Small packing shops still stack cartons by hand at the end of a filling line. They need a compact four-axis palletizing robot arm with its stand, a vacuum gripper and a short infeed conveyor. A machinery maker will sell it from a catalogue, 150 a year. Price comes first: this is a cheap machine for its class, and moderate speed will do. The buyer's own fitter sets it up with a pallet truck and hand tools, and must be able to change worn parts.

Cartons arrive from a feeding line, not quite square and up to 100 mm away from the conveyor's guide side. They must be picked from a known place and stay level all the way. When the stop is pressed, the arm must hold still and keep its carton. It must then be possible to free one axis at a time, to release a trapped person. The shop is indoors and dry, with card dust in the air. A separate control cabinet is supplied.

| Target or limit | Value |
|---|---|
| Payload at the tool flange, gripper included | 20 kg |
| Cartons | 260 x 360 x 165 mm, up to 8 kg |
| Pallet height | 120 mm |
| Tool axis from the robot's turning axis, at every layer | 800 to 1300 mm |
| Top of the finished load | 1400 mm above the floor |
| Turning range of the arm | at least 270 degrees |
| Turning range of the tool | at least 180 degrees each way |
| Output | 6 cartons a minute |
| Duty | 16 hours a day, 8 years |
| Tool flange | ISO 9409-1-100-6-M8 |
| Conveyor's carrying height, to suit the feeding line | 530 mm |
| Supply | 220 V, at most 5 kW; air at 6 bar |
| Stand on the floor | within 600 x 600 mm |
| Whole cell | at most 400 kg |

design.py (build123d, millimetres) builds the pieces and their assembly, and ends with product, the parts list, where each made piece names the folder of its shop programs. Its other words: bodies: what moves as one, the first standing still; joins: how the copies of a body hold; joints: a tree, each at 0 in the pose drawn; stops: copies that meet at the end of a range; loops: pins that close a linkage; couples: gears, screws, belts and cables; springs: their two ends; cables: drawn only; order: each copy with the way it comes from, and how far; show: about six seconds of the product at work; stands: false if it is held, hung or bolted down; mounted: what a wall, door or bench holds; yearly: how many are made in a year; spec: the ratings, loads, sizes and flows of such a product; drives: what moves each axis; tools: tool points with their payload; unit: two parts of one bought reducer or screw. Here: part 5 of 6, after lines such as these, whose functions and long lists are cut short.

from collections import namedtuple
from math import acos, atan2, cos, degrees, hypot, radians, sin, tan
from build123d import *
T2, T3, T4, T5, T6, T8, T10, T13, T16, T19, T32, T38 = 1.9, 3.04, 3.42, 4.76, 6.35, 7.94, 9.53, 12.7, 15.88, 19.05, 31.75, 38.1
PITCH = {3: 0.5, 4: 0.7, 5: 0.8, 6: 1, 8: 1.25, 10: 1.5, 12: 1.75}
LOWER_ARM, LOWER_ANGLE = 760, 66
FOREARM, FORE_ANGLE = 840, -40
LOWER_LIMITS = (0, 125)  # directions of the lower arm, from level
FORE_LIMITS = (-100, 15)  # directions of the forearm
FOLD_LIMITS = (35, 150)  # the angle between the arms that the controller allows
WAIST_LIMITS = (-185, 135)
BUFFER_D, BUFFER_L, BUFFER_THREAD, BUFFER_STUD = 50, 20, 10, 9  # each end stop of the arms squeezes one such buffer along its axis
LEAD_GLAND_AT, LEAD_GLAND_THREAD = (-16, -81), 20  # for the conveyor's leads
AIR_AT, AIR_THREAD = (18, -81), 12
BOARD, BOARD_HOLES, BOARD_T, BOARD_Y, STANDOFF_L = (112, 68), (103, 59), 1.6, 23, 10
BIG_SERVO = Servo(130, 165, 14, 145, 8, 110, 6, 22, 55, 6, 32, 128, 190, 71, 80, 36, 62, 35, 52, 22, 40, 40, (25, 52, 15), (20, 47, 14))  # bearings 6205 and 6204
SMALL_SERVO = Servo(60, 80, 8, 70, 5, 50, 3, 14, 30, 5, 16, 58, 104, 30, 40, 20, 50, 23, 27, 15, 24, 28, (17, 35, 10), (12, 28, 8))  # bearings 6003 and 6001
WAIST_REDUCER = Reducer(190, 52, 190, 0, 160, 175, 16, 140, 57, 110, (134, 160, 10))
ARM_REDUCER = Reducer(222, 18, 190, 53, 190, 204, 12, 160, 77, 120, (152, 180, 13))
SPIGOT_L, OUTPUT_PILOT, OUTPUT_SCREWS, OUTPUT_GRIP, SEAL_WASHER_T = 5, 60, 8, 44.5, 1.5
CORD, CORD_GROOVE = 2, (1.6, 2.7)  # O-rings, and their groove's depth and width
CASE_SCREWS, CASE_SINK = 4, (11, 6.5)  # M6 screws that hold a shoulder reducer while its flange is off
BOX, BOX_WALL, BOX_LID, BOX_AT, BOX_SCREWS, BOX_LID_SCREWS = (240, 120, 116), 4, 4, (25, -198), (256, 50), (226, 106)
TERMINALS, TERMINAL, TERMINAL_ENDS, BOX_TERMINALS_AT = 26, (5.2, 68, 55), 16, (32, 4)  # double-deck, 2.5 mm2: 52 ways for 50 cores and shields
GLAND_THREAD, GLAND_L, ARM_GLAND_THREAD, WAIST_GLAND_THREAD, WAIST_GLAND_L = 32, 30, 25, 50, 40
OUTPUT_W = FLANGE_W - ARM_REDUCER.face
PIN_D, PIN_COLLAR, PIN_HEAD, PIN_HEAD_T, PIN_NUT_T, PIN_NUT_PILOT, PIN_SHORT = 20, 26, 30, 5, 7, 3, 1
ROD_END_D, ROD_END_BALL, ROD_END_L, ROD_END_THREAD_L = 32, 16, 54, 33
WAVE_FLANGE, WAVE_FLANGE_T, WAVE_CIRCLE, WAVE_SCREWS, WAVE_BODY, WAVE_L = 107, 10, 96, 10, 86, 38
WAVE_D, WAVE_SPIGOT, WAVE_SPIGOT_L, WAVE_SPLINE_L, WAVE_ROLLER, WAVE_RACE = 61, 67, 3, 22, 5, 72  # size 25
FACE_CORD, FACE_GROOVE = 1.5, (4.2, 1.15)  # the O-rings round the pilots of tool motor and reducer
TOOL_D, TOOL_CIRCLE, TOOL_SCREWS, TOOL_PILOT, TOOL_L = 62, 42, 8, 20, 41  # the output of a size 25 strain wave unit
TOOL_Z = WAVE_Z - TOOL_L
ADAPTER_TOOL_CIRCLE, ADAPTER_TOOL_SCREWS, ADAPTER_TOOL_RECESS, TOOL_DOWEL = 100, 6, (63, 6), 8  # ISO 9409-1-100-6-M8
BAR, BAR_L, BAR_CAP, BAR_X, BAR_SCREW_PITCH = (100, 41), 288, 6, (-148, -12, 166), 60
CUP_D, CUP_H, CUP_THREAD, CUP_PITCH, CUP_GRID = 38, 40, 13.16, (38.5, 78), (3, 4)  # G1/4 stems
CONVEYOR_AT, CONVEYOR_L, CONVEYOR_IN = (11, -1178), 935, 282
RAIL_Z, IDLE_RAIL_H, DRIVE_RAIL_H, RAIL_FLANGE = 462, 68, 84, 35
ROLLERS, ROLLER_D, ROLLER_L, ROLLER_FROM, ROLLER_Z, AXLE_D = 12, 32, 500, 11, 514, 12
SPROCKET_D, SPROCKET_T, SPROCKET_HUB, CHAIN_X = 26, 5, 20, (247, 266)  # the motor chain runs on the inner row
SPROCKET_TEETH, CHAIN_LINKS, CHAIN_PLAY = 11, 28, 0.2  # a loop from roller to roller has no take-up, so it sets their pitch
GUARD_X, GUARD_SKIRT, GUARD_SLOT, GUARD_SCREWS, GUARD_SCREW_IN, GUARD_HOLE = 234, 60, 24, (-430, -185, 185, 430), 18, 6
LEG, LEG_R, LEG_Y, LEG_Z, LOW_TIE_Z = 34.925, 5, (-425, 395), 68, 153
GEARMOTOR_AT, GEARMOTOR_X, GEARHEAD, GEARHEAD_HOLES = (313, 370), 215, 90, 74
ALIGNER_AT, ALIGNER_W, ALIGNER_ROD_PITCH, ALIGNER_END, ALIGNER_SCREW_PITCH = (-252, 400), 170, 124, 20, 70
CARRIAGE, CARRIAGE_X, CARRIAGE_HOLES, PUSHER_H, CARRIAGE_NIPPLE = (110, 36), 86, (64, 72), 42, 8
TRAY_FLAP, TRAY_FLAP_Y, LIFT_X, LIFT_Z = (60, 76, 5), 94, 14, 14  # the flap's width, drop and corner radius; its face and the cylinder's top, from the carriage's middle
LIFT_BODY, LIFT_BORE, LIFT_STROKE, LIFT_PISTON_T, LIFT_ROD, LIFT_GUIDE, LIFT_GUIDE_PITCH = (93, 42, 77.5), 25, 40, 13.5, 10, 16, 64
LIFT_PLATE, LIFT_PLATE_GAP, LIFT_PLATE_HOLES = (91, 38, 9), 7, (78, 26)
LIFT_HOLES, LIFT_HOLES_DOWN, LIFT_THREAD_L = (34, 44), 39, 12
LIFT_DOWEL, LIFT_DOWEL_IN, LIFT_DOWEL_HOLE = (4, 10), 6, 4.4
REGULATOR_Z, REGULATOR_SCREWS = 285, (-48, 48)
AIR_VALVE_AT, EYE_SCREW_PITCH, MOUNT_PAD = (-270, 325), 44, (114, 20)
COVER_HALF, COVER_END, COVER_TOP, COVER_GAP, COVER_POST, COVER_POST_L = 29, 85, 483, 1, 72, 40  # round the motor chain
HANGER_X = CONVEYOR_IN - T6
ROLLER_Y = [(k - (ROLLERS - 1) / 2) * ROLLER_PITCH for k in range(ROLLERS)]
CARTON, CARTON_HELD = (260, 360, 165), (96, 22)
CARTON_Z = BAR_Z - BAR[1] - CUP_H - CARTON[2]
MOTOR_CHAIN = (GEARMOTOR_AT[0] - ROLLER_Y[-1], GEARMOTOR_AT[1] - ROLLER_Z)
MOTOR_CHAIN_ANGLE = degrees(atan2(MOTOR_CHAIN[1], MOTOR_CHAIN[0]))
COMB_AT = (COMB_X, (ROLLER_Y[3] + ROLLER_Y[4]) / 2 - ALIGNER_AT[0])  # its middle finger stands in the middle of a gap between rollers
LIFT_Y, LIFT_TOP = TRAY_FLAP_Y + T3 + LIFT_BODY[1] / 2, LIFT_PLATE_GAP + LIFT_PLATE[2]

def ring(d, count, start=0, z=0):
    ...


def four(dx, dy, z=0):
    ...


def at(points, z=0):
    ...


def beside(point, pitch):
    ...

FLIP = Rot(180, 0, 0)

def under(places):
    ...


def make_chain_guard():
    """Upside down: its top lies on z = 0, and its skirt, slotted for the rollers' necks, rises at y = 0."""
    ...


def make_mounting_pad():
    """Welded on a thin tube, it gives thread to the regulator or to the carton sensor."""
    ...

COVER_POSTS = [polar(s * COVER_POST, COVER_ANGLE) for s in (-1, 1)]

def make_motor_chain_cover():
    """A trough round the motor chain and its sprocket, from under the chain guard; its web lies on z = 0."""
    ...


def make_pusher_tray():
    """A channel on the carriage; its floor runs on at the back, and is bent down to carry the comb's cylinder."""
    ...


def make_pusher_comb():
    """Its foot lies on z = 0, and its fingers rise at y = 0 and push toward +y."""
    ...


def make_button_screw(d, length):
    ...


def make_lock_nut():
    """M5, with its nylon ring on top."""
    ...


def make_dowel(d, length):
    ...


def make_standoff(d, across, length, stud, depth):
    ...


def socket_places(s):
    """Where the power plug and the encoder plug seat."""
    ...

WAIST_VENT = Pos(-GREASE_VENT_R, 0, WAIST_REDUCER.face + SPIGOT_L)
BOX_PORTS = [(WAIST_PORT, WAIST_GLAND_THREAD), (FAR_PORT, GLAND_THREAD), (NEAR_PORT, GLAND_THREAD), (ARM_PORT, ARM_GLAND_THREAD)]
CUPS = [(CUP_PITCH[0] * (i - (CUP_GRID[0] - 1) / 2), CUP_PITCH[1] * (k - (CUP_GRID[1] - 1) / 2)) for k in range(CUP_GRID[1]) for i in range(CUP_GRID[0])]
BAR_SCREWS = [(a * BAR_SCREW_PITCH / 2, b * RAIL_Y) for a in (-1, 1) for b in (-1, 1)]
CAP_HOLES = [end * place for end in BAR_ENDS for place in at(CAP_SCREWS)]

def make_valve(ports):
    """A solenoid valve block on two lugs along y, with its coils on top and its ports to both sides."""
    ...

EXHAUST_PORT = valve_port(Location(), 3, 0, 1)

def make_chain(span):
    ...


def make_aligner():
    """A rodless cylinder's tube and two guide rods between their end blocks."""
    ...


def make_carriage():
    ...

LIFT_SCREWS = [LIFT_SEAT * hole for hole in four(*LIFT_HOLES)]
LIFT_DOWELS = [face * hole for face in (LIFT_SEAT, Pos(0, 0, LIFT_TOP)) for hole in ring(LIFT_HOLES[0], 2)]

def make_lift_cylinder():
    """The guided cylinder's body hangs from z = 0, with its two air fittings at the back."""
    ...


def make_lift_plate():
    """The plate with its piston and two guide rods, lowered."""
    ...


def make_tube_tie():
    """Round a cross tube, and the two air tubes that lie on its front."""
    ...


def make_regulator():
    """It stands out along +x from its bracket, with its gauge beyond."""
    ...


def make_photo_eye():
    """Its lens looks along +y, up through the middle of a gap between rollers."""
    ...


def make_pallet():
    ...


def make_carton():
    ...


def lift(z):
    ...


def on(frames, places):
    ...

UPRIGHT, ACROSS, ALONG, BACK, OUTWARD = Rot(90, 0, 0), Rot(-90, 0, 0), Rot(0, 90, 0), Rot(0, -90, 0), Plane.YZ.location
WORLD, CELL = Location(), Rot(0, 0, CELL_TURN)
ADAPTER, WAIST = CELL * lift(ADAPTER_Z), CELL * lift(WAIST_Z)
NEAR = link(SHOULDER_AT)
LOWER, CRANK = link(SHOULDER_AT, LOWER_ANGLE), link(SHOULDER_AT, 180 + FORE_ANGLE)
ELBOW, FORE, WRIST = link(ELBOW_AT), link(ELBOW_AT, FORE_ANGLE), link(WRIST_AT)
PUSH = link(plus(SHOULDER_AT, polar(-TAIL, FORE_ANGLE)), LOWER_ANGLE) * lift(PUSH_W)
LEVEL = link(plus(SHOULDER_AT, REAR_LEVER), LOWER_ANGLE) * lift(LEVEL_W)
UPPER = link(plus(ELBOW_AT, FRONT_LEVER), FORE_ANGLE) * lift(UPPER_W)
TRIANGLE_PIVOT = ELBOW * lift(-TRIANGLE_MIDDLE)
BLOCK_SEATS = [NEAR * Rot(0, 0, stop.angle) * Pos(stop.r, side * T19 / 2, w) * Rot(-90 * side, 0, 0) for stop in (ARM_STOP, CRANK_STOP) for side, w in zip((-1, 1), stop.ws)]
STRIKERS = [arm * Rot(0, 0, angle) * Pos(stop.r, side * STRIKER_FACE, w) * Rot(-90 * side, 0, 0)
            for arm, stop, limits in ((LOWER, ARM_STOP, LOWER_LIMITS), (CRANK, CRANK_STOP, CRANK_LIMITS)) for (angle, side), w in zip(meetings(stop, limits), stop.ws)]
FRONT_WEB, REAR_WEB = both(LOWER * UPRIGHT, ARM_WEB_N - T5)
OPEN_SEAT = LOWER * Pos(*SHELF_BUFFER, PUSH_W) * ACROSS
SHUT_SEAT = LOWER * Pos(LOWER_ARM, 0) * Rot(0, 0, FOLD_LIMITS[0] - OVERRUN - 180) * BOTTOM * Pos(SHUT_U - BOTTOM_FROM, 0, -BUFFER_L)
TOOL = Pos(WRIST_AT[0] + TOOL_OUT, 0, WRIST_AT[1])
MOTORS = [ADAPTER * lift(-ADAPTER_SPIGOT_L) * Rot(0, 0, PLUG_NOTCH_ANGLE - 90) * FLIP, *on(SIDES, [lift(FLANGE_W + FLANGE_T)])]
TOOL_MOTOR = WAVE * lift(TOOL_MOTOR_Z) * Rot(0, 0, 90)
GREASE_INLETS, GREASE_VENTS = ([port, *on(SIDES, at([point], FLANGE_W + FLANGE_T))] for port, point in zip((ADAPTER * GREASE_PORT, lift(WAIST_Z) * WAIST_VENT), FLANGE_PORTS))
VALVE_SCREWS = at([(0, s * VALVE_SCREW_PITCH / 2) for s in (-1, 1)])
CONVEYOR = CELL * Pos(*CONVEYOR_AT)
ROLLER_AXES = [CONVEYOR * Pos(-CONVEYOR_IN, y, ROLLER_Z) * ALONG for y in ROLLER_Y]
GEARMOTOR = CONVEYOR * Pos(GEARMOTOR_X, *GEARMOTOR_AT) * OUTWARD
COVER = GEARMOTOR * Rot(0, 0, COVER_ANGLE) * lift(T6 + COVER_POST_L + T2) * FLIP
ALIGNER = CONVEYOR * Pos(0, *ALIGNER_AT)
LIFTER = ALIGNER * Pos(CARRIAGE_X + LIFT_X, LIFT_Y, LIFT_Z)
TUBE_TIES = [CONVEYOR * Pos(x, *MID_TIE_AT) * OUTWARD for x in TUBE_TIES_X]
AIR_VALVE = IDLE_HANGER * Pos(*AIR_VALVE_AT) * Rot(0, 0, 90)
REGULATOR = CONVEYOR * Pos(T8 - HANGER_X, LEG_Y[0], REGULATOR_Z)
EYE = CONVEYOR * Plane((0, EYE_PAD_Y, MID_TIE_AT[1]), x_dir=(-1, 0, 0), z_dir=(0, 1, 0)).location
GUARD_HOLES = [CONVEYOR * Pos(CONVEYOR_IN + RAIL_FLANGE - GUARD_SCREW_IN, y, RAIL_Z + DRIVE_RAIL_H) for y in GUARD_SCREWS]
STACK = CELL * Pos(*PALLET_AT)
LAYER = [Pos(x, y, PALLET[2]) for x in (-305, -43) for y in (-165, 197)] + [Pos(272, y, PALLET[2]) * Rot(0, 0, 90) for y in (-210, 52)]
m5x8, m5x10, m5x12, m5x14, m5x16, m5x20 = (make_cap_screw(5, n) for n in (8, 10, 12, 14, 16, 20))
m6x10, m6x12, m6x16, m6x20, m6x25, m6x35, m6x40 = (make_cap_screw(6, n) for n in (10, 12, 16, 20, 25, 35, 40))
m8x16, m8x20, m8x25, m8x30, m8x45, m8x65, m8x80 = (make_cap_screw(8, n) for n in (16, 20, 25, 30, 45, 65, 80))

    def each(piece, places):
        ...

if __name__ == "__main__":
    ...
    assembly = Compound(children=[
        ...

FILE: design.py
        CONVEYOR * Pos(CHAIN_X[0], ROLLER_Y[-1], ROLLER_Z) * OUTWARD * Rot(0, 0, MOTOR_CHAIN_ANGLE) * make_chain(hypot(*MOTOR_CHAIN)),  # Motor chain-1
        *each(make_standoff(5, 8, COVER_POST_L, 6, 12), on([GEARMOTOR], at(COVER_POSTS, T6))),  # Cover standoff
        COVER * make_motor_chain_cover(),  # Motor chain cover-1
        *each(make_button_screw(5, 10), under(on([COVER], at(beside((0, 0), 2 * COVER_POST))))),  # Cover screw
        CONVEYOR * Plane((GUARD_X, 0, RAIL_Z + DRIVE_RAIL_H + T2), x_dir=(0, 1, 0), z_dir=(0, 0, -1)).location * make_chain_guard(),  # Chain guard-1
        *each(make_button_screw(5, 12), on(GUARD_HOLES, [lift(T2)])),  # Guard screw
        *each(make_lock_nut(), on(GUARD_HOLES, [FLIP * lift(T3)])),  # Guard nut
        ALIGNER * make_aligner(),  # Aligner cylinder-1
        ALIGNER * Pos(CARRIAGE_X, 0) * make_carriage(),  # Aligner carriage-1
        *each(m8x16, [ALIGNER * Pos(a * CONVEYOR_IN, b * ALIGNER_SCREW_PITCH / 2) * Rot(0, 90 * a, 0) for a in (-1, 1) for b in (-1, 1)]),  # Aligner screw
        ALIGNER * Pos(CARRIAGE_X + CARRIAGE[0] / 2, 0, CARRIAGE[1] / 2) * Rot(0, 0, 90) * make_pusher_tray(),  # Pusher tray-1
        *each(m6x12, on([ALIGNER * Pos(CARRIAGE_X, 0)], four(*CARRIAGE_HOLES, CARRIAGE[1] / 2 + T3))),  # Tray screw
        LIFTER * make_lift_cylinder(),  # Lift cylinder-1
        LIFTER * make_lift_plate(),  # Lift plate-1
        *each(make_dowel(*LIFT_DOWEL), [LIFTER * hole * lift(-LIFT_DOWEL_IN) for hole in LIFT_DOWELS]),  # Lift dowel
        *each(m6x12, [LIFTER * hole * lift(T3) for hole in LIFT_SCREWS]),  # Lift screw
        ALIGNER * Pos(CARRIAGE_X + COMB_AT[0], COMB_AT[1], LIFT_Z + LIFT_TOP) * Rot(0, 0, -90) * make_pusher_comb(),  # Pusher comb-1
        *each(m6x12, on([LIFTER], four(*LIFT_PLATE_HOLES, LIFT_TOP + T5))),  # Comb screw
        *each(make_tube_tie(), TUBE_TIES),  # Tube tie
        AIR_VALVE * make_valve(2),  # Aligner valve-1
        *each(m6x10, on([AIR_VALVE * lift(4)], VALVE_SCREWS)),  # Aligner valve screw
        *each(make_mounting_pad(), [REGULATOR * ALONG * lift(-T8), EYE * lift(-T8)]),  # Mounting pad
        EYE * make_photo_eye(),  # Carton sensor-1
        *each(m5x10, on([EYE], at(beside((0, 0), EYE_SCREW_PITCH), 4))),  # Sensor screw
        REGULATOR * make_regulator(),  # Air regulator-1
        *each(m5x10, [REGULATOR * Pos(3, 0, z) * ALONG for z in REGULATOR_SCREWS]),  # Regulator screw
        # what it works on
        STACK * make_pallet(),  # Pallet-1
        *each(make_carton(), [TOOL * Pos(*CARTON_HELD, CARTON_Z), *on([STACK], LAYER)]),  # Carton
    ])


# ================================================================ product
YELLOW, BLACK, PALE, RED = "#e2aa14 paint", "#2c2e33 paint", "#d9dedd paint", "#e0524c paint"
STEEL, STRONG_STEEL, SHAFT_STEEL, ALUMINIUM = "mild steel S235", "structural steel S355", "steel C45", "aluminium 6061-T6"


def copies(name, last, first=1):
    return [f"{name}-{k}" for k in range(first, last + 1)]


def one(*names):
    return [f"{name}-1" for name in names]


def nth(k, *names):
    return [f"{name}-{k}" for name in names]


def pair(*names):
    return [copy for name in names for copy in copies(name, 2)]


def spot(frame, x=0, y=0, z=0):
    return [round(v, 3) for v in (frame * Pos(x, y, z)).position]


def way(frame, x=0, y=0, z=1):
    return [round(v, 6) for v in ((frame * Pos(x, y, z)).position - frame.position).normalized()]


def made(material, finish, *names):
    return {name: {"folder": name.lower().replace(" ", "_"), "material": material, "finish": finish} for name in names}


def standard(size, *names, **more):
    return {name: {"bought": size, **more} for name in names}


def bought(name, finish, material, grams, **more):
    return {"bought": name, "finish": finish, "material": material, "grams": grams, **more}


def threads(places, d, depth, male=False, pitch=None):
    """Threads from each place along its -z."""
    return [{"male": male, "d": d, "pitch": pitch or PITCH[d], "from": spot(place), "to": spot(place, z=-depth)} for place in places]


def rings(bearing, name, grams):
    """A bearing's two rings; the balls count with the outer one."""
    return {f"{bearing} {part}": bought(name, "steel", "steel", round(share * grams)) for part, share in (("inner", 0.3), ("outer", 0.7))}


def servo(prefix, s, name, grams):
    sockets = [threads([place * lift(s.socket / 2)], s.socket, s.socket / 2, True, 1) for place in socket_places(s)]
    case, stator, rotor, brake, encoder, front, rear = grams
    return {
        f"{prefix} case": bought(name, "#45464b paint", "aluminium", case, threads=sockets[0]),
        f"{prefix} stator": bought(name, "copper", "steel", stator),
        f"{prefix} rotor": bought(name, "steel", "steel", rotor, threads=threads([lift(-s.shaft_l) * FLIP], s.key, 3 * s.key)),
        f"{prefix} brake": bought(name, "zinc steel", "steel", brake),
        f"{prefix} encoder": bought(name, "#45464b paint", "aluminium", encoder, threads=sockets[1]),
        f"{prefix} seal": bought(name, "black rubber", "rubber NBR", s.seal // 8),
        **rings(f"{prefix} front bearing", name, front),
        **rings(f"{prefix} rear bearing", name, rear),
        f"{prefix} key": bought(f"parallel key DIN 6885 {s.key} x {s.key} x {s.key_l}", "steel", "steel", round(s.key * s.key * s.key_l * 0.00785)),
        f"{prefix} plug": bought(f"keyed round plug M{s.socket} x 1", "#34363a plastic", "zinc", round(s.socket ** 3 / 150), threads=threads([FLIP], s.socket, s.socket / 2, pitch=1)),
    }


BIG_MOTOR = "AC servo motor 1.5 kW 220 V, 130 frame, 7.2 N m rated, 21.5 N m peak, 3000 rpm, with thermal protector, 24 V brake 12 N m and 23-bit absolute encoder"
SMALL_MOTOR = "AC servo motor 400 W 220 V, 60 frame, 1.27 N m rated, 3.8 N m peak, 3000 rpm, with thermal protector, 24 V brake 1.3 N m and 23-bit absolute encoder"
WAIST_GEAR = "cycloidal reducer RV-40E 121:1 with angular contact main bearings and lip seal, 412 N m rated, 1029 N m peak"
ARM_GEAR = "cycloidal reducer RV-80E 121:1 with angular contact main bearings and lip seal, 784 N m rated, 1960 N m peak"
TOOL_GEAR = "strain wave reducer CSG-25-50 unit with cross roller bearing, 50:1, 51 N m rated, 127 N m peak"
VACUUM_UNIT = "vacuum gripper bar 100 x 300 with multi-stage ejector, check valves and vacuum switch 24 V"
ROLLER_UNIT = f"conveyor roller 32 x 500 with sealed ball bearings and twin sprocket 06B, {SPROCKET_TEETH} teeth"
GEARMOTOR_UNIT = "gear motor 90 W 220 V, 15:1, 90 rpm, 8 N m, with thermal protector and sprocket 06B, 11 teeth"
ALIGNER_UNIT = "rodless air cylinder, bore 25, stroke 400 +1.5, 6 bar, with guide rods, throttle fittings and position sensors"
LIFT_UNIT = "compact guided air cylinder, bore 25, stroke 40, 6 bar, guide rods 16 in plain bushes, with rubber bumpers and throttle fittings"
SPRING_UNIT = "tension spring, wire 5, outside 36, 87 coils, free length 560, 2.5 N/mm, coned ends with PTFE-lined rod end bearings, bore 10"
BOX_UNIT = f"die-cast junction box 240 x 120 x 120, IP65, with gasketed lid and {TERMINALS} double-deck terminals 2.5 mm2 on a rail"
CUP_STEM = threads([lift(7)], CUP_THREAD, 7, True, 1.337)

PIECES = {
    **made(STEEL, PALE, "Floor plate", "Stand leg", "Stand gusset", "Stand top", "Idle rail", "Drive rail", "Conveyor leg", "Leg end", "Leg plate", "Conveyor tie", "Hanger", "Gearmotor plate", "Mounting pad"),
    **made(STEEL, BLACK, "Pedestal foot", "Pedestal tube", "Pedestal gusset", "Pedestal top", "Service panel", "Connector plate", "Waist adapter"),
    **made(STRONG_STEEL, BLACK, "Stop post"),
    **made(STEEL, YELLOW, "Turret hub", "Turret base", "Near cheek", "Far cheek", "Cheek ring", "Long rib", "Short rib", "Turret wall", "Spring pad", "Arm stop block", "Crank stop block", "Box plate", "Stop socket",
           "Arm side", "Arm web", "Arm bulkhead", "Arm doubler", "Arm hub", "Near fork bush", "Fork bush", "Stop shelf", "Stop bar", "Striker", "Crank boss",
           "Forearm near side", "Forearm far side", "Tail doubler", "Tail boss", "Forearm top", "Forearm bottom", "Forearm bulkhead", "Elbow housing", "Nose hub",
           "Triangle", "Triangle hub", "Triangle boss", "Crank eye", "Push eye", "Push tube", "Levelling eye", "Levelling tube", "Upper tube", "Rod insert", "Yoke",
           "Near wrist cheek", "Wrist cheek", "Wrist floor", "Wrist wall", "Hose tab"),
    **made(STRONG_STEEL, YELLOW, "Crank"),
    **made(STRONG_STEEL, "blackened steel", "Stop pin"),
    **made(STEEL, RED, "Chain guard"),
    **made(STEEL, PALE, "Motor chain cover"),
    **made(STEEL, "zinc steel", "Pusher tray"),
    **made(STEEL, "blackened steel", "Spring anchor"),
    **made(SHAFT_STEEL, "blackened steel", "Elbow shaft", "Wrist shaft", "Yoke pin", "Crank pin", "Elbow cap", "Spring cap", "Wrist cap", "Yoke cap", "Far yoke cap", "Elbow spacer",
           "Housing spacer", "Triangle spacer", "Wrist spacer", "Nose spacer", "Levelling spacer", "Yoke sleeve", "Elbow backing ring", "Wrist backing ring", "Tool motor plate"),
    **made(SHAFT_STEEL, YELLOW, "Pin nut"),
    **made(SHAFT_STEEL, "nickel steel", "Push pin", "Crank pin cap", "Levelling pin"),
    **made(ALUMINIUM, "aluminium", "Motor flange", "Tool adapter", "Centring ring", "Gripper plate", "Gripper side", "Gripper rail"),
    **made("aluminium 6063-T6", "aluminium", "Gripper profile"),
    **made("FR4", "green", "Brake and battery board"),
    **made(STEEL, YELLOW, "Arm front web"),
    **made(STEEL, "zinc steel", "Pusher comb"),
    **servo("Servo", BIG_SERVO, BIG_MOTOR, (1900, 3700, 2250, 1200, 300, 130, 105)),
    **servo("Tool servo", SMALL_SERVO, SMALL_MOTOR, (320, 530, 320, 170, 100, 39, 22)),
    "Waist reducer case": bought(WAIST_GEAR, "brass", "steel", 3500),
    **rings("Waist main bearing", WAIST_GEAR, 420),
    "Waist reducer seal": bought(WAIST_GEAR, "black rubber", "rubber NBR", 35),
    "Waist reducer output": bought(WAIST_GEAR, "steel", "steel", 4900, threads=threads(ring(WAIST_REDUCER.output, OUTPUT_SCREWS, 22.5, WAIST_REDUCER.face), 10, 22) + threads([WAIST_VENT], 6, 8)),
    "Waist input gear": bought(WAIST_GEAR, "steel", "steel", 230),
    "Arm reducer case": bought(ARM_GEAR, "brass", "steel", 4100),
    **rings("Arm main bearing", ARM_GEAR, 660),
    "Arm reducer seal": bought(ARM_GEAR, "black rubber", "rubber NBR", 40),
    "Arm reducer output": bought(ARM_GEAR, "steel", "steel", 7650),
    "Arm input gear": bought(ARM_GEAR, "steel", "steel", 230),
    "Circular spline": bought(TOOL_GEAR, "#c9c49a", "steel", 600),
    "Flexspline": bought(TOOL_GEAR, "steel", "steel", 70),
    "Cross roller ring": bought(TOOL_GEAR, "#c9c49a", "steel", 200),
    "Tool flange": bought(TOOL_GEAR, "steel", "steel", 500, threads=threads(under(ring(TOOL_CIRCLE, TOOL_SCREWS, 22.5, -TOOL_L)), 8, 14)),
    "Wave generator": bought(TOOL_GEAR, "steel", "steel", 200),
    **{f"Elbow bearing {part}": bought("taper roller bearing 32008, 40 x 68 x 19", "steel", "steel", g) for part, g in (("cone", 170), ("cup", 100))},
    **{f"Wrist bearing {part}": bought("taper roller bearing 32006, 30 x 55 x 17", "steel", "steel", g) for part, g in (("cone", 110), ("cup", 60))},
    **{f"Triangle bearing {part}": bought("sealed ball bearing 6908, 40 x 62 x 12", "steel", "steel", g) for part, g in (("inner", 45), ("outer", 70))},
    **{f"Push bearing {part}": bought("sealed spherical roller bearing BS2-2205-2RS, 25 x 52 x 23, C0 44 kN", "steel", "steel", g) for part, g in (("inner", 150), ("outer", 110))},
    **rings("Crank bearing", "sealed two-row cylindrical roller bearing NNF 5005, 25 x 47 x 30, C0 62 kN", 230),
    **rings("Levelling bearing", "sealed ball bearing 6004-2RS, 20 x 42 x 12", 69),
    **rings("Yoke bearing", "flanged ball bearing F6901-2RS, 12 x 24 x 6, flange 26.5 x 1.5", 12),
    "Elbow seal": bought("lip seal 48 x 68 x 5", "black rubber", "rubber NBR", 12),
    "Wrist seal": bought("lip seal 38 x 55 x 5", "black rubber", "rubber NBR", 8),
    **{f"{name} circlip": bought(f"circlip DIN 472 {bore}", "blackened steel", "spring steel", g, flexible=True)
       for name, bore, g in (("Levelling", 42, 5), ("Crank", 47, 6), ("Push", 52, 8), ("Wrist", 55, 8), ("Triangle", 62, 11), ("Elbow", 68, 16))},
    **{f"{name} shim": bought(f"pack of shim rings {size}", "steel", "steel", g) for name, size, g in (("Elbow", "61.5 x 67.8 x 0.5", 3), ("Wrist", "48.5 x 54.8 x 0.5", 2))},
    **{name: {"bought": f"ORING {bore - 2 * CORD}x{CORD}"} for name, bore in (("Motor O-ring", BIG_SERVO.pilot), ("Waist O-ring", WAIST_REDUCER.spigot), ("Arm O-ring", ARM_REDUCER.spigot))},
    **{name: {"bought": f"ORING {pilot}x{FACE_CORD}"} for name, pilot in (("Tool motor O-ring", SMALL_SERVO.pilot), ("Wrist O-ring", WAVE_SPIGOT))},
    "Grease nipple": bought("grease nipple DIN 71412 M6", "zinc steel", "steel", 3, threads=threads([WORLD], 6, 5, True)),
    "Grease plug": bought("sealing plug M6 with hexagon socket", "blackened steel", "steel", 3, threads=threads([WORLD], 6, 6, True)),
    "Output seal washer": bought("bonded seal washer M10, 10.7 x 16 x 1.5", "zinc steel", "steel", 1),
    "Stop buffer": bought("polyurethane stop buffer 50 x 20, 95 Shore A, bonded to a steel disc with an M10 stud", "#3a3a3a plastic", "TPU", 85, threads=threads([WORLD], BUFFER_THREAD, BUFFER_STUD, True)),
    "Stop sleeve": bought("polyurethane hollow spring 60 x 29 x 40, 90 Shore A", "#3a3a3a plastic", "TPU", 100),
    "Rod end": bought("rod end bearing M12 male, bore 12", "zinc steel", "steel", 80, threads=threads([Pos(ROD_END_L, 0) * ALONG], 12, ROD_END_THREAD_L, True)),
    "Rod end ball": bought("rod end bearing M12 male, bore 12", "steel", "steel", 25),
    "Balancer spring": bought(SPRING_UNIT, "zinc steel", "spring steel", 1580),
    "Spring eye ball": bought(SPRING_UNIT, "steel", "steel", 17),
    "Base connector": bought("heavy-duty connector, size 16B, two levers, keyed, 16 pins 40 A 690 V with earth", "#8d9296 paint", "aluminium", 290),
    "Signal connector": bought("heavy-duty connector, size 16B, two levers, keyed, 72 pins 10 A 250 V with shield frame", "#8d9296 paint", "aluminium", 260),
    "Conduit elbow": bought("flanged conduit elbow 45 degrees, NW 36, with swivelling clamp and strain relief", "#8d9296 paint", "aluminium", 170),
    "Conduit gland": bought("swivelling conduit gland M50 x 1.5, NW 36, with strain relief", "nickel brass", "brass", 290, threads=threads([WORLD], WAIST_GLAND_THREAD, 8, True, 1.5)),
    "Arm conduit gland": bought("conduit gland M25 x 1.5", "black plastic", "PA6", 16, threads=threads([WORLD], ARM_GLAND_THREAD, 8, True, 1.5)),
    "Lead gland": bought("cable gland M32 x 1.5 with a four-hole insert", "black plastic", "PA6", 28, threads=threads([WORLD], GLAND_THREAD, 8, True, 1.5)),
    "Cable gland": bought("cable gland M20 x 1.5 with a three-hole insert", "black plastic", "PA6", 9, threads=threads([WORLD], LEAD_GLAND_THREAD, 8, True, 1.5)),
    "Air inlet": bought("push-in bulkhead fitting M12 for 8 mm tube", "nickel brass", "brass", 25, threads=threads([WORLD], AIR_THREAD, 8, True)),
    "Standoff": bought("hexagon standoff M3 x 10, male and female", "brass", "brass", 2, threads=threads([WORLD], 3, 4, True) + threads([lift(STANDOFF_L)], 3, 7)),
    "Cover standoff": bought("hexagon standoff M5 x 40, male and female", "zinc steel", "steel", 16, threads=threads([WORLD], 5, 6, True) + threads([lift(COVER_POST_L)], 5, 12)),
    "Earth block": bought("earth terminal block, two ways, 6 mm2", "black plastic", "brass", 25),
    "Earth lug": bought("earth ring lug M5, 2.5 mm2, bent 90 degrees", "zinc steel", "copper", 2),
    "Earth lock washer": bought("toothed lock washer DIN 6798 A 5.3", "zinc steel", "spring steel", 0.3),
    "Cable grommet": bought("edge grommet 42 x 46 for 16 mm plate", "black rubber", "rubber EPDM", 7),
    "Junction box": bought(BOX_UNIT, "#8d9296 paint", "aluminium", 1800, threads=threads(four(*BOX_LID_SCREWS, BOX[2]), 4, 12) + [t for port, d in BOX_PORTS for t in threads([port], d, BOX_WALL, pitch=1.5)]),
    "Junction box lid": bought(BOX_UNIT, "#8d9296 paint", "aluminium", 310),
    **{name: bought("cable tie 9 mm", "white plastic", "PA6", 3, flexible=True) for name in ("Levelling rod strap", "Upper rod strap")},
    "Lead tie": bought("cable tie 4.8 mm", "white plastic", "PA6", 1, flexible=True),
    "Tube tie": bought("cable tie 4.8 mm", "white plastic", "PA6", 1, flexible=True),
    "Slot nut": bought("T-slot nut M6 for slot 8", "zinc steel", "steel", 9, threads=threads([lift(3)], 6, 10)),
    "Vacuum bar": bought(VACUUM_UNIT, "aluminium", "aluminium", 950, threads=threads(under(at(CUPS, -BAR[1])), CUP_THREAD, 8, pitch=1.337) + threads(at(BAR_SCREWS), 6, 13) + threads(CAP_HOLES, 4, 9)),
    "Green bar cap": bought(VACUUM_UNIT, "#35b56e plastic", "PA6", 25),
    "Black bar cap": bought(VACUUM_UNIT, "#2f3436 plastic", "PA6", 25),
    **{f"{shade} suction cup": bought("bellows suction cup 38 mm, G1/4 stem", f"{colour} plastic", "silicone", 16, threads=CUP_STEM) for shade, colour in (("Light green", "#3fd08a"), ("Dark green", "#15683c"), ("Blue", "#3f8fe8"))},
    "Gripper valve": bought("solenoid valve block, three stations, 24 V 3 W, with blow-off", "#3a3c40 plastic", "aluminium", 150, threads=threads([EXHAUST_PORT], 5, 6)),
    "Exhaust silencer": bought("sintered exhaust silencer on a swivel elbow M5", "brass", "brass", 25, threads=threads([WORLD], 5, 4, True)),
    "Aligner valve": bought("solenoid valve 5/3, spring-centred with both sides exhausted, 24 V 2 W", "#3a3c40 plastic", "aluminium", 120),
    "Roller": bought(ROLLER_UNIT, "stainless steel", "steel", 620),
    "Roller axle": bought(ROLLER_UNIT, "steel", "steel", 490, threads=threads([lift(2 * CONVEYOR_IN), FLIP], 6, 14)),
    "Roller chain": bought(f"roller chain 06B, loop of {CHAIN_LINKS} links", "blackened steel", "steel", 105),
    "Motor chain": bought("roller chain 06B, loop of 52 links", "blackened steel", "steel", 195),
    "Gearmotor": bought(GEARMOTOR_UNIT, "#46504a paint", "aluminium", 4300, threads=threads(four(GEARHEAD_HOLES, GEARHEAD_HOLES), 6, 14)),
    "Gearmotor output": bought(GEARMOTOR_UNIT, "steel", "steel", 140),
    "Aligner cylinder": bought(ALIGNER_UNIT, "stainless steel", "steel", 3900, threads=threads([Pos(a * HANGER_X, b * ALIGNER_SCREW_PITCH / 2) * Rot(0, 90 * a, 0) for a in (-1, 1) for b in (-1, 1)], 8, 15)),
    "Aligner carriage": bought(ALIGNER_UNIT, "aluminium", "aluminium", 1400, threads=threads(four(*CARRIAGE_HOLES, CARRIAGE[1] / 2), 6, 12)),
    "Lift cylinder": bought(LIFT_UNIT, "aluminium", "aluminium", 620, threads=threads(LIFT_SCREWS, 6, LIFT_THREAD_L)),
    "Lift plate": bought(LIFT_UNIT, "nickel steel", "steel", 560, threads=threads(four(*LIFT_PLATE_HOLES, LIFT_TOP), 6, LIFT_PLATE[2])),
    "Air regulator": bought("air regulator G1/4, 0 to 10 bar, with gauge and bracket", "#303338 plastic", "aluminium", 210),
    "Carton sensor": bought("diffuse photoelectric sensor with background suppression, range 300 mm, 24 V PNP", "#23304a plastic", "ABS", 40),
    "Levelling foot": bought("levelling foot M12 x 80, pad 44", "zinc steel", "steel", 140, threads=threads([lift(LEG_Z + 25)], 12, LEG_Z + 11, True)),
    "Pallet": bought("nine-foot plastic pallet", "#2458d8 plastic", "HDPE", 6000, prop=True),
    "Carton": bought("corrugated carton 360 x 260 x 165", "#b58a5c paint", "card", 300, prop=True),
    **standard("ISO4762 M3x6", "Board screw"),
    **standard("ISO4762 M4x8", "Connector screw"),
    **standard("ISO4762 M4x12", "Box lid screw", "Far cap screw"),
    **standard("ISO4762 M4x20", "Motor plate screw", "Earth block screw"),
    **standard("ISO4762 M5x8", "Earth screw"),
    **standard("ISO4762 M5x10", "Box screw", "Sensor screw", "Regulator screw", "Conduit elbow screw"),
    **standard("ISO4762 M5x12", "Panel screw", "Connector plate screw"),
    **standard("ISO4762 M5x16", "Side screw", "Generator screw", finish="blackened steel"),
    **standard("ISO4762 M5x14", "Tool motor screw", finish="blackened steel"),
    **standard("ISO4762 M5x20", "Spline screw", finish="blackened steel"),
    **standard("ISO4762 M6x10", "Aligner valve screw"),
    **standard("ISO4762 M6x12", "Thread-locked axle screw", "Tray screw", "Lift screw", "Comb screw"),
    **standard("ISO4762 M6x16", "Gripper valve screw", "Gearmotor screw", "Leg screw"),
    **standard("ISO4762 M6x20", "Arm case screw"),
    **standard("ISO4762 M6x25", "Plate screw"),
    **standard("ISO10642 M6x40", "Rail screw"),
    **standard("ISO4762 M6x35", "Gear screw"),
    **standard("ISO4762 M6x40", "Bar screw"),
    **standard("ISO4762 M8x16", "Aligner screw"),
    **standard("ISO4762 M8x20", "Tool screw", "Stop pin screw", finish="blackened steel"),
    **standard("ISO4762 M8x25", "Anchor screw", "Motor screw", finish="blackened steel"),
    **standard("ISO4762 M8x30", "Gripper screw", finish="blackened steel"),
    **standard("ISO4762 M8x45", "Flange screw", finish="blackened steel"),
    **standard("ISO4762 M8x65", "Waist case screw", finish="blackened steel"),
    **standard("ISO4762 M8x80", "Tail pin screw", finish="blackened steel"),
    **standard("ISO4762 M10x25", "Adapter screw"),
    **standard("ISO4762 M10x30", "Spring eye screw"),
    **standard("ISO4762 M10x45", "Turret screw", finish="blackened steel"),
    **standard("ISO4762 M10x60", "Output screw", finish="blackened steel"),
    **standard("ISO4762 M10x70", "Spring cap screw", finish="blackened steel"),
    **standard("ISO4762 M12x35", "Foot screw"),
    **standard("ISO4762 M12x40", "Rod end screw", finish="blackened steel"),
    **standard("ISO10642 M6x20", "Yoke cap screw", finish="blackened steel"),
    **standard("ISO10642 M8x20", "Wrist cap screw", "Crank pin screw", finish="blackened steel"),
    **standard("ISO10642 M8x45", "Levelling pin screw", finish="blackened steel"),
    **standard("ISO10642 M10x25", "Elbow cap screw", finish="blackened steel"),
    **standard("ISO7380 M4x12", "Bar cap screw"),
    **standard("ISO7380 M5x10", "Cover screw"),
    **standard("ISO7380 M5x12", "Guard screw"),
    **standard("ISO7040 M5", "Guard nut"),
    **standard("ISO7089 M6", "Gearmotor washer"),
    **standard("ISO4017 M12x60", "Yoke bolt"),
    **standard("ISO4032 M6", "Leg nut"),
    **standard("ISO4032 M12", "Rod nut", "Foot nut"),
    **standard("ISO2338 8x16", "Output dowel"),
    **standard("ISO2338 4x10", "Lift dowel"),
    "Tool diamond pin": bought("diamond locating pin 8 x 20, hardened and ground", "steel", "steel", 7),
}

SERVO_PARTS = ("Servo case", "Servo stator", "Servo brake", "Servo encoder", "Servo seal", "Servo front bearing outer", "Servo rear bearing outer")
ROTOR_PARTS = ("Servo rotor", "Servo front bearing inner", "Servo rear bearing inner")
TOOL_SERVO, TOOL_ROTOR = (one(*(f"Tool {name.lower()}" for name in parts)) for parts in (SERVO_PARTS, ROTOR_PARTS))
WAIST_CASE = one("Waist reducer case", "Waist reducer seal") + pair("Waist main bearing outer")
WAIST_CARRIER = one("Waist reducer output") + pair("Waist main bearing inner")
ARM_CASE = [nth(k, "Arm reducer case", "Arm reducer seal") + copies("Arm main bearing outer", 2 * k, 2 * k - 1) for k in (1, 2)]
ARM_CARRIER = [nth(k, "Arm reducer output") + copies("Arm main bearing inner", 2 * k, 2 * k - 1) for k in (1, 2)]
TURRET_PLATES = one("Turret hub", "Turret base", "Near cheek", "Far cheek", "Spring pad", "Stop socket", "Arm stop block", "Crank stop block", "Box plate") + pair("Cheek ring", "Short rib", "Turret wall") + copies("Long rib", 4)
ALL_CUPS = [cup for shade in ("Light green", "Dark green", "Blue") for cup in copies(f"{shade} suction cup", len(CUPS))]
BAR_UNITS = [["Vacuum bar-1", *pair("Green bar cap")], ["Vacuum bar-2", *copies("Black bar cap", 2)], ["Vacuum bar-3", *copies("Black bar cap", 4, 3)]]

# The spring swings between the turret and the elbow, and the chains run; they are listed with the turret and the base.
# Carton-1 is listed with the gripper, which holds it by vacuum alone
BODIES = {
    "base": one("Floor plate"),

    "turret": TURRET_PLATES + WAIST_CARRIER + sum(ARM_CASE, []) + one("Output dowel", "Junction box", "Junction box lid", "Arm conduit gland", "Earth block", "Spring anchor", "Spring eye screw", "Spring eye ball",
                                                                      "Balancer spring", "Levelling pin", "Levelling pin screw", "Levelling spacer", "Levelling bearing inner", "Pin nut")
    + one("Conduit gland", "Stop pin", "Stop sleeve", "Stop pin screw")
    + pair("Arm O-ring", "Motor flange", "Anchor screw", "Cable grommet", "Lead gland", "Earth block screw") + nth(2, *SERVO_PARTS, "Motor O-ring") + nth(3, *SERVO_PARTS, "Motor O-ring")
    + copies("Servo plug", 6, 3) + copies("Motor screw", 12, 5) + copies("Flange screw", 24) + copies("Arm case screw", 2 * CASE_SCREWS) + copies("Turret screw", 8) + copies("Stop buffer", 4)
    + copies("Box screw", 4) + copies("Box lid screw", 4) + copies("Grease nipple", 3, 2) + copies("Grease plug", 3),
    "lower arm": ARM_CARRIER[0] + one("Arm doubler", "Arm hub", "Near fork bush", "Fork bush", "Stop shelf", "Stop bar", "Elbow shaft", "Spring cap", "Elbow cap", "Spring cap screw", "Elbow cap screw",
                                      "Arm front web", "Arm web", "Housing spacer", "Elbow spacer", "Triangle spacer")
    + nth(2, "Output dowel", "Spring eye ball") + pair("Arm side", "Arm bulkhead", "Striker", "Elbow bearing cone", "Triangle bearing inner") + copies("Stop buffer", 6, 5)
    + copies("Output screw", 8) + copies("Output seal washer", 8),
    "crank": one("Crank", "Crank boss", "Crank pin", "Crank pin cap", "Crank pin screw", "Crank bearing inner") + ARM_CARRIER[1] + ["Output dowel-3"] + copies("Striker", 4, 3)
    + copies("Output screw", 16, 9) + copies("Output seal washer", 16, 9),
    "push rod": one("Push tube", "Crank eye", "Crank circlip", "Crank bearing outer", "Push eye", "Push circlip", "Push bearing outer"),
    "forearm": one("Forearm near side", "Forearm far side", "Tail doubler", "Tail boss", "Forearm top", "Forearm bottom", "Elbow housing", "Nose hub", "Push pin", "Tail pin screw", "Push bearing inner")
    + pair("Forearm bulkhead", "Elbow circlip", "Elbow backing ring", "Elbow shim", "Elbow bearing cup", "Elbow seal", "Wrist circlip", "Wrist backing ring", "Wrist shim", "Wrist bearing cup", "Wrist seal"),
    "triangle": one("Triangle", "Triangle hub", "Triangle boss", "Rod end ball", "Rod end screw") + pair("Triangle circlip", "Triangle bearing outer")
    + nth(2, "Levelling pin", "Levelling pin screw", "Levelling spacer", "Levelling bearing inner", "Pin nut"),
    "levelling rod": one("Levelling tube") + pair("Levelling eye", "Levelling circlip", "Levelling bearing outer") + copies("Levelling rod strap", 3),
    "upper rod": one("Rod end", "Upper tube", "Yoke", "Yoke bolt") + pair("Rod insert", "Yoke bearing outer") + copies("Upper rod strap", 3) + copies("Rod nut", 3),
    "wrist": one("Near wrist cheek", "Wrist cheek", "Wrist floor", "Wrist wall", "Hose tab", "Wrist shaft", "Nose spacer", "Wrist spacer", "Yoke sleeve", "Yoke pin", "Circular spline", "Cross roller ring",
                 "Yoke cap", "Far yoke cap", "Tool motor plate", "Tool motor O-ring", "Lead tie") + TOOL_SERVO + copies("Motor plate screw", 4)
    + pair("Wrist bearing cone", "Wrist cap", "Wrist cap screw", "Yoke bearing inner", "Yoke cap screw", "Far cap screw", "Wrist O-ring", "Tool servo plug") + copies("Tool motor screw", 4) + copies("Spline screw", WAVE_SCREWS),
    "gripper": one("Tool flange", "Flexspline", "Tool adapter", "Tool diamond pin", "Centring ring", "Gripper plate", "Gripper valve", "Exhaust silencer", "Carton") + pair("Gripper profile", "Gripper side", "Gripper rail", "Gripper valve screw")
    + copies("Tool screw", TOOL_SCREWS) + copies("Gripper screw", ADAPTER_TOOL_SCREWS) + copies("Plate screw", 4) + copies("Rail screw", 4) + copies("Slot nut", 10) + copies("Side screw", 16)
    + copies("Bar screw", 12) + copies("Bar cap screw", 12) + sum(BAR_UNITS, []) + ALL_CUPS,
    "waist rotor": one(*ROTOR_PARTS, "Servo key", "Gear screw", "Waist input gear"),
    "shoulder rotor": nth(2, *ROTOR_PARTS, "Servo key", "Gear screw") + ["Arm input gear-1"],
    "crank rotor": nth(3, *ROTOR_PARTS, "Servo key", "Gear screw") + ["Arm input gear-2"],
    "tool rotor": TOOL_ROTOR + one("Tool servo key", "Wave generator", "Generator screw"),
    "conveyor sprocket": one("Gearmotor output"),
    **{f"roller {k}": [f"Roller-{k}"] for k in range(1, ROLLERS + 1)},
    "aligner": one("Aligner carriage", "Pusher tray", "Lift cylinder") + copies("Tray screw", 4) + copies("Lift screw", 4) + pair("Lift dowel"),
    "comb": one("Lift plate", "Pusher comb") + copies("Comb screw", 4) + copies("Lift dowel", 4, 3),
}


def joined(how, firsts, seconds):
    return [[a, b, how] for a in firsts for b in seconds]


def matched(how, firsts, seconds):
    return [[a, b, how] for a, b in zip(firsts, seconds)]


CHEEKS, FORE_SIDES, RAILS = one("Near cheek", "Far cheek"), one("Forearm near side", "Forearm far side"), one("Idle rail", "Drive rail")
WRIST_CHEEKS, FORK_BUSHES, STOP_BLOCKS = one("Near wrist cheek", "Wrist cheek"), one("Near fork bush", "Fork bush"), one("Arm stop block", "Crank stop block")
# All welds are MAG fillet or butt welds. Their beads aren't drawn, and the stress relief that the turret and the arms get
# before they are bored is no step of the routes
JOINS = [
    *joined("weld", one("Floor plate", "Stand top"), copies("Stand leg", 4)),
    *joined("weld", one("Floor plate"), copies("Stand gusset", 4)),
    *matched("weld", copies("Stand leg", 4), copies("Stand gusset", 4)),
    *joined("weld", one("Pedestal foot", "Pedestal top") + pair("Pedestal gusset"), one("Pedestal tube")),
    *joined("weld", one("Pedestal foot"), pair("Pedestal gusset")),
    *joined("weld", one("Pedestal top", "Pedestal tube"), one("Stop post")),
    *joined("weld", one("Turret base"), CHEEKS + one("Turret hub", "Stop socket", "Box plate") + pair("Short rib", "Turret wall") + copies("Long rib", 4)),
    *joined("weld", CHEEKS, pair("Turret wall")),
    *joined("weld", CHEEKS[:1], one("Cheek ring", "Short rib", "Spring pad") + pair("Long rib")),
    *joined("weld", CHEEKS[1:], nth(2, "Cheek ring", "Short rib") + copies("Long rib", 4, 3)),
    *matched("weld", CHEEKS, STOP_BLOCKS),
    *joined("weld", ["Far cheek-1", "Short rib-2"], one("Stop socket")),
    *joined("weld", pair("Arm side"), pair("Arm bulkhead") + one("Arm front web", "Arm web", "Stop shelf", "Stop bar")),
    *matched("weld", pair("Arm side"), FORK_BUSHES),
    *joined("weld", one("Arm doubler"), one("Arm side", "Arm hub") + pair("Striker")),
    *joined("weld", one("Crank"), one("Crank boss") + copies("Striker", 4, 3)),
    *joined("weld", FORE_SIDES, one("Forearm top", "Forearm bottom", "Elbow housing", "Nose hub") + pair("Forearm bulkhead")),
    *joined("weld", one("Forearm bottom"), pair("Forearm bulkhead")),
    *matched("weld", FORE_SIDES, one("Tail doubler", "Tail boss")),
    *joined("weld", one("Triangle"), one("Triangle hub", "Triangle boss")),
    *joined("weld", one("Push tube"), one("Crank eye", "Push eye")),
    *joined("weld", one("Levelling tube"), pair("Levelling eye")),
    *joined("weld", one("Upper tube"), pair("Rod insert")),
    *joined("weld", WRIST_CHEEKS, one("Wrist floor", "Wrist wall")),
    ["Wrist wall-1", "Hose tab-1", "weld"],
    *matched("weld", copies("Conveyor leg", 4) * 2, copies("Leg end", 4) + copies("Leg plate", 4)),
    *matched("weld", copies("Conveyor leg", 4) + pair("Hanger"), [f"Conveyor tie-{k}" for k in (1, 1, 2, 2, 3, 3)]),
    *matched("weld", RAILS, pair("Hanger")),
    *joined("weld", ["Conveyor tie-3"], ["Gearmotor plate-1", "Mounting pad-2"]),
    ["Conveyor leg-1", "Mounting pad-1", "weld"],
    *matched("press", one("Waist reducer output") + pair("Arm reducer output"), copies("Output dowel", 3)),
    ["Gripper plate-1", "Tool diamond pin-1", "press"],
    *matched("press", one("Lift cylinder") * 2 + one("Lift plate") * 2, copies("Lift dowel", 4)),
    ["Crank boss-1", "Crank pin-1", "press"],
    ["Stop pin-1", "Stop sleeve-1", "press"],
    *joined("press", one("Elbow housing"), pair("Elbow bearing cup", "Elbow seal")),
    *joined("press", one("Nose hub"), pair("Wrist bearing cup", "Wrist seal")),
    *joined("press", one("Triangle hub"), pair("Triangle bearing outer")),
    *matched("press", one("Crank eye", "Push eye"), one("Crank bearing outer", "Push bearing outer")),
    *matched("press", pair("Levelling eye"), pair("Levelling bearing outer")),
    *joined("press", one("Yoke"), pair("Yoke bearing outer")),
    *(join for hub, name in (("Elbow housing", "Elbow"), ("Nose hub", "Wrist"), ("Triangle hub", "Triangle")) for join in joined("snap", one(hub), pair(f"{name} circlip"))),
    *joined("tie", copies("Levelling rod strap", 3), one("Levelling tube")),
    *joined("tie", copies("Upper rod strap", 3), one("Upper tube")),
    *joined("tie", pair("Tube tie"), ["Conveyor tie-3"]),
    *joined("rests", copies("Carton", 7, 2), one("Pallet")),
]


def hinge(name, carrier, moves, frame, axis=None, **more):
    return {"name": name, "type": "hinge", "on": carrier, "moves": moves, "at": spot(frame), "axis": axis or way(frame), **more}


CARRIAGE_END = HANGER_X - ALIGNER_END - CARRIAGE[0] / 2
# J2 and J3 each have their whole range, but not in every pairing: the controller holds the angle between the arms within
# FOLD_LIMITS, and OVERRUN beyond those the two buffers in the fork stop it. A joint's range can't say so
# The controller sets its ramps by the load that it is given. To full speed it takes 0.5 s with up to 20 kg on the flange, gripper included, and 0.8 s with
# a 20 kg carton under the gripper. With J1, J2 and J3 all ramping at full speed in the worst pose, that tilts the waist's bearings by 1530 and 1610 N m, of 1666 allowed.
JOINTS = [
    hinge("J1 waist", "base", "turret", WAIST, range=list(WAIST_LIMITS)),
    hinge("J2 lower arm", "turret", "lower arm", NEAR * lift(OUTPUT_W), range=[a - LOWER_ANGLE for a in LOWER_LIMITS], after={"J3 forearm": 15}),
    hinge("J3 forearm", "turret", "crank", NEAR * lift(-OUTPUT_W), range=[a - FORE_ANGLE for a in FORE_LIMITS], after={"J2 lower arm": 180 - FOLD_LIMITS[1] + FORE_LIMITS[1] - LOWER_ANGLE}),
    # The pivots of the three parallelograms have no range of their own: the loops set it.
    hinge("elbow", "lower arm", "forearm", ELBOW),
    hinge("crank pin", "crank", "push rod", PUSH),
    hinge("triangle pivot", "lower arm", "triangle", TRIANGLE_PIVOT),
    hinge("lug pin", "turret", "levelling rod", LEVEL),
    hinge("rod end", "triangle", "upper rod", UPPER),  # a ball joint, which the yoke at the rod's other end keeps in one plane
    hinge("wrist pitch", "forearm", "wrist", WRIST),
    hinge("J4 tool", "wrist", "gripper", TOOL * lift(TOOL_Z), range=[-360, 360]),
    hinge("waist motor", "base", "waist rotor", MOTORS[0], [0, 0, 1]),
    hinge("shoulder motor", "turret", "shoulder rotor", MOTORS[1]),
    hinge("crank motor", "turret", "crank rotor", MOTORS[2], way(NEAR)),
    hinge("tool motor", "wrist", "tool rotor", TOOL_MOTOR),
    hinge("conveyor", "base", "conveyor sprocket", GEARMOTOR),
    *(hinge(f"roller {k}", "base", f"roller {k}", axis * lift(CONVEYOR_IN)) for k, axis in enumerate(ROLLER_AXES, 1)),
    # From the idle rail's side the raised comb pushes a carton square against the chain guard's skirt; it goes back under the rollers
    {"name": "aligner", "type": "slide", "on": "base", "moves": "aligner", "at": spot(ALIGNER, CARRIAGE_X), "axis": way(ALIGNER, 1, 0, 0), "range": [-CARRIAGE_END - CARRIAGE_X, CARRIAGE_END - CARRIAGE_X],
     "after": {"comb lift": LIFT_STROKE}},
    {"name": "comb lift", "type": "slide", "on": "aligner", "moves": "comb", "at": spot(LIFTER), "axis": way(LIFTER), "range": [0, LIFT_STROKE]},
]


def put(names, coming, travel, **more):
    return {"put": [names] if isinstance(names, str) else names, "from": coming, "travel": travel, **more}


def moved(names, *moves):
    """Put in by several straight moves, each (frame, x, y, z), listed from its place outward."""
    return {"put": [names] if isinstance(names, str) else names, "path": [[round(b - a, 3) for a, b in zip(spot(frame), spot(frame, *move))] for frame, *move in moves]}


def group(name, first, *rest):
    return {"group": name, "steps": [{"put": [first] if isinstance(first, str) else first}, *rest]}


ABOVE, BELOW, FRONT, BEHIND, RIGHT, LEFT = [0, 0, 1], [0, 0, -1], [0, -1, 0], [0, 1, 0], [1, 0, 0], [-1, 0, 0]
FACES = (FRONT, BEHIND)


def from_both(travel, *names):
    """The first copies from the near side, then the second ones from the far side."""
    return [put(nth(k, *names), face, travel) for k, face in enumerate(FACES, 1)]


def motor_group(k, gear):
    m = MOTORS[k - 1]
    return group(f"motor {k}", nth(k, *SERVO_PARTS, *ROTOR_PARTS), put(f"Servo key-{k}", way(m, 1, 0, 0), 20), put(f"Motor O-ring-{k}", way(m, z=-1), 70),
                 put(gear, way(m, z=-1), 60), put(f"Gear screw-{k}", way(m, z=-1), 45), put(copies("Servo plug", 2 * k, 2 * k - 1), way(m, 0, -1, 0), 30))


def arm_drive(k):
    face = FACES[k - 1]
    return [put(f"Arm O-ring-{k}", face, 20), put(f"Motor flange-{k}", face, 30), put(copies("Flange screw", 12 * k, 12 * k - 11), face, 60), put(nth(k + 1, "Grease nipple", "Grease plug"), face, 20),
            motor_group(k + 1, f"Arm input gear-{k}"), put(f"@motor {k + 1}", face, 100), put(copies("Motor screw", 4 * k + 4, 4 * k + 1), face, 230)]


def hub_stack(name, spacer, travel, *parts):
    """A hub is filled from its middle outward: a circlip, the spacer, the other circlip, and then each of parts from both sides."""
    return [put(f"{name} circlip-1", FRONT, travel), put(spacer, BEHIND, 2 * travel), put(f"{name} circlip-2", BEHIND, travel), *(step for names in parts for step in from_both(travel, *names))]


def trestle(k):
    """Two legs and their tie, welded, with the feet in."""
    a, b = 2 * k - 1, 2 * k
    return group(f"trestle {k}", f"Conveyor tie-{k}", put(f"Conveyor leg-{a}", CELL_LEFT, 20), put(f"Conveyor leg-{b}", CELL_X, 20), put(copies("Leg end", b, a), BELOW, 20), put(copies("Leg plate", b, a), ABOVE, 20),
                 *[put("Mounting pad-1", CELL_X, 30)] * (k == 1),
                 *(step for n in (a, b) for step in (group(f"foot {n}", f"Levelling foot-{n}", put(f"Foot nut-{n}", ABOVE, 60)), put(f"@foot {n}", BELOW, 50))))


CELL_X, CELL_Y = way(CELL, 1, 0, 0), way(CELL, 0, 1, 0)
CELL_LEFT, CELL_FRONT = way(CELL, -1, 0, 0), way(CELL, 0, -1, 0)
# The screws of the pivots, the drives and the gripper are set with medium thread lock. Each cycloidal reducer is greased from below, with its plug out;
# the tool reducer and the taper bearings are packed with grease before they are shut. The tool is levelled at the yoke's bolt, and the motor chain is
# tightened in the gear motor's slots.
ORDER = [
    # the stand and the pedestal
    {"put": one("Floor plate")}, put(copies("Stand leg", 4), ABOVE, 20), put(copies("Stand gusset", 4), ABOVE, 400), put("Stand top-1", ABOVE, 20),
    group("pedestal", "Pedestal foot-1", put("Pedestal tube-1", ABOVE, 20), put(pair("Pedestal gusset"), CELL_X, 60), put("Pedestal top-1", ABOVE, 20), put("Stop post-1", ABOVE, 20)),
    put("@pedestal", ABOVE, 30), put(copies("Foot screw", 8), ABOVE, 380),
    # the waist drive, built on the bench and lowered in
    motor_group(1, "Waist input gear-1"),
    group("waist drive", "Waist adapter-1", put("@motor 1", BELOW, 100), put(copies("Motor screw", 4), BELOW, 230),
          group("waist reducer", WAIST_CASE + WAIST_CARRIER, put("Waist O-ring-1", BELOW, 20), put("Output dowel-1", ABOVE, 20)),
          put("@waist reducer", ABOVE, 50), put(copies("Waist case screw", 16), ABOVE, 80), put("Grease nipple-1", way(GREASE_INLETS[0]), 40), put("Grease plug-1", ABOVE, 20)),
    put("@waist drive", ABOVE, 340), put(copies("Adapter screw", 8), ABOVE, 130),
    group("connector plate", "Connector plate-1", put(one("Cable gland", "Air inlet"), BELOW, 30), put(one("Base connector", "Signal connector"), BELOW, 30), put(copies("Connector screw", 8), BELOW, 40),
          *(put(copy, ABOVE, 25) for copy in one("Earth lock washer", "Earth lug", "Earth screw"))),
    moved("@connector plate", (CELL, 0, 0, -60), (CELL, 0, 400, 0)), put(copies("Connector plate screw", 4), BELOW, 50),
    group("service panel", "Service panel-1", put("Conduit elbow-1", CELL_Y, 30), put(copies("Conduit elbow screw", 4), CELL_Y, 100),
          put(copies("Standoff", 4), CELL_FRONT, 25), put("Brake and battery board-1", CELL_FRONT, 20), put(copies("Board screw", 4), CELL_FRONT, 20)),
    put("@service panel", CELL_Y, 100), put(copies("Panel screw", 6), CELL_Y, 100),
    # the turret
    group("turret", "Turret base-1", put("Turret hub-1", BELOW, 20), put(CHEEKS, ABOVE, 20), put("Turret wall-1", LEFT, 100), put("Turret wall-2", RIGHT, 60), *from_both(40, "Cheek ring"),
          put(["Short rib-1", *pair("Long rib")], FRONT, 60), put(["Short rib-2", *copies("Long rib", 4, 3)], BEHIND, 60), put(STOP_BLOCKS, ABOVE, 400), put("Spring pad-1", ABOVE, 30),
          put("Stop socket-1", BEHIND, 80), put("Box plate-1", BEHIND, 20),
          group("stop pin", "Stop pin-1", put("Stop sleeve-1", ABOVE, 150)), put("@stop pin", BELOW, 60), moved("Stop pin screw-1", (WORLD, 0, 0, 25), (WORLD, 0, 15, 0), (WORLD, 0, 0, 400))),
    put("@turret", ABOVE, 100), put(copies("Turret screw", 8), ABOVE, 460),
    *(moved(f"Stop buffer-{k}", (seat, 0, 0, 12), (seat, -300, 0, 0)) for k, seat in enumerate(BLOCK_SEATS, 1)),
    put("Cable grommet-1", FRONT, 30), moved("Cable grommet-2", (WORLD, 0, 22, 0), (WORLD, 0, 0, 40)), put("Earth block-1", FRONT, 30), put(pair("Earth block screw"), FRONT, 60),
    # the shoulder; each reducer is screwed to its ring before a link is hung on it
    *(step for k, face in enumerate(FACES, 1) for step in (
        group(f"arm reducer {k}", ARM_CASE[k - 1] + ARM_CARRIER[k - 1], put(f"Output dowel-{k + 1}", FACES[2 - k], 20)), put(f"@arm reducer {k}", face, 110),
        put(copies("Arm case screw", CASE_SCREWS * k, CASE_SCREWS * (k - 1) + 1), face, 40))),
    group("crank", "Crank-1", put("Crank boss-1", FRONT, 30), *(put(f"Striker-{k}", way(STRIKERS[k - 1], z=-1), 20) for k in (3, 4)), put("Crank pin-1", FRONT, 50)),
    moved("@crank", (NEAR, 0, 0, 31), (WORLD, 0, 0, 400)), put(copies("Output seal washer", 16, 9), BEHIND, 60), put(copies("Output screw", 16, 9), BEHIND, 110),
    group("lower arm", "Arm side-1", put(pair("Arm bulkhead"), BEHIND, 30), put(one("Stop shelf", "Stop bar"), BEHIND, 30), put("Arm front web-1", way(FRONT_WEB), 60), put("Arm web-1", way(REAR_WEB), 60),
          put("Arm side-2", BEHIND, 30), put("Arm doubler-1", FRONT, 30), put("Arm hub-1", FRONT, 20), *(put(f"Striker-{k}", way(STRIKERS[k - 1], z=-1), 20) for k in (1, 2)),
          *(put(bush, face, 30) for bush, face in zip(FORK_BUSHES, FACES)), put("Stop buffer-5", way(OPEN_SEAT), 60), put("Stop buffer-6", way(SHUT_SEAT), 120)),
    moved("@lower arm", (NEAR, 0, 0, -5.5), (LOWER, 300, 0, 0)), put(copies("Output seal washer", 8), FRONT, 60), put(copies("Output screw", 8), FRONT, 110),
    *arm_drive(1), *arm_drive(2),
    group("junction box", one("Junction box"), put("Conduit gland-1", BELOW, 20), put("Lead gland-2", BELOW, 20), put("Lead gland-1", FRONT, 20), put("Arm conduit gland-1", ABOVE, 20)),
    put("@junction box", BEHIND, 40), put(copies("Box screw", 4), BEHIND, 110), put("Junction box lid-1", BEHIND, 30), put(copies("Box lid screw", 4), BEHIND, 30),
    # the forearm, and the triangle behind the fork
    group("forearm", "Forearm near side-1", put("Tail doubler-1", BEHIND, 20), put(one("Forearm top", "Forearm bottom"), BEHIND, 100), put(pair("Forearm bulkhead"), BEHIND, 100),
          group("far side", "Forearm far side-1", put("Tail boss-1", FRONT, 30)), put("@far side", BEHIND, 30), put(one("Elbow housing", "Nose hub"), FRONT, 120),
          *hub_stack("Elbow", "Housing spacer-1", 50, ["Elbow backing ring"], ["Elbow shim"], ["Elbow bearing cone", "Elbow bearing cup"]), put("Elbow spacer-1", BEHIND, 20), *from_both(20, "Elbow seal"),
          *hub_stack("Wrist", "Nose spacer-1", 50, ["Wrist backing ring"], ["Wrist shim"], ["Wrist bearing cone", "Wrist bearing cup"]), put("Wrist spacer-1", BEHIND, 20), *from_both(20, "Wrist seal")),
    put("@forearm", way(LOWER, 1, 0, 0), 200), put("Elbow shaft-1", FRONT, 200),
    group("triangle", "Triangle-1", put("Triangle hub-1", BEHIND, 30), put("Triangle boss-1", FRONT, 30), *hub_stack("Triangle", "Triangle spacer-1", 30, ["Triangle bearing inner", "Triangle bearing outer"])),
    put("@triangle", BEHIND, 60), put("Elbow cap-1", BEHIND, 30), put("Elbow cap screw-1", BEHIND, 40), put("Spring cap-1", FRONT, 30),
    # the rear rods
    group("levelling rod", "Levelling tube-1", put("Levelling eye-1", way(LEVEL, -1, 0, 0), 20), put("Levelling eye-2", way(LEVEL, 1, 0, 0), 20),
          *from_both(30, "Levelling bearing inner", "Levelling bearing outer"), *from_both(20, "Levelling circlip"), put("Levelling spacer-1", BEHIND, 20), put("Levelling spacer-2", FRONT, 20)),
    put("@levelling rod", way(LEVEL, 0, 1, 0), 120), put(pair("Levelling pin"), BEHIND, 60), put("Pin nut-1", FRONT, 12),
    moved("Pin nut-2", (NEAR, 0, 0, PIN_NUT_PILOT + 1), (FORE, 0, 120, 0)), put(pair("Levelling pin screw"), BEHIND, 70),
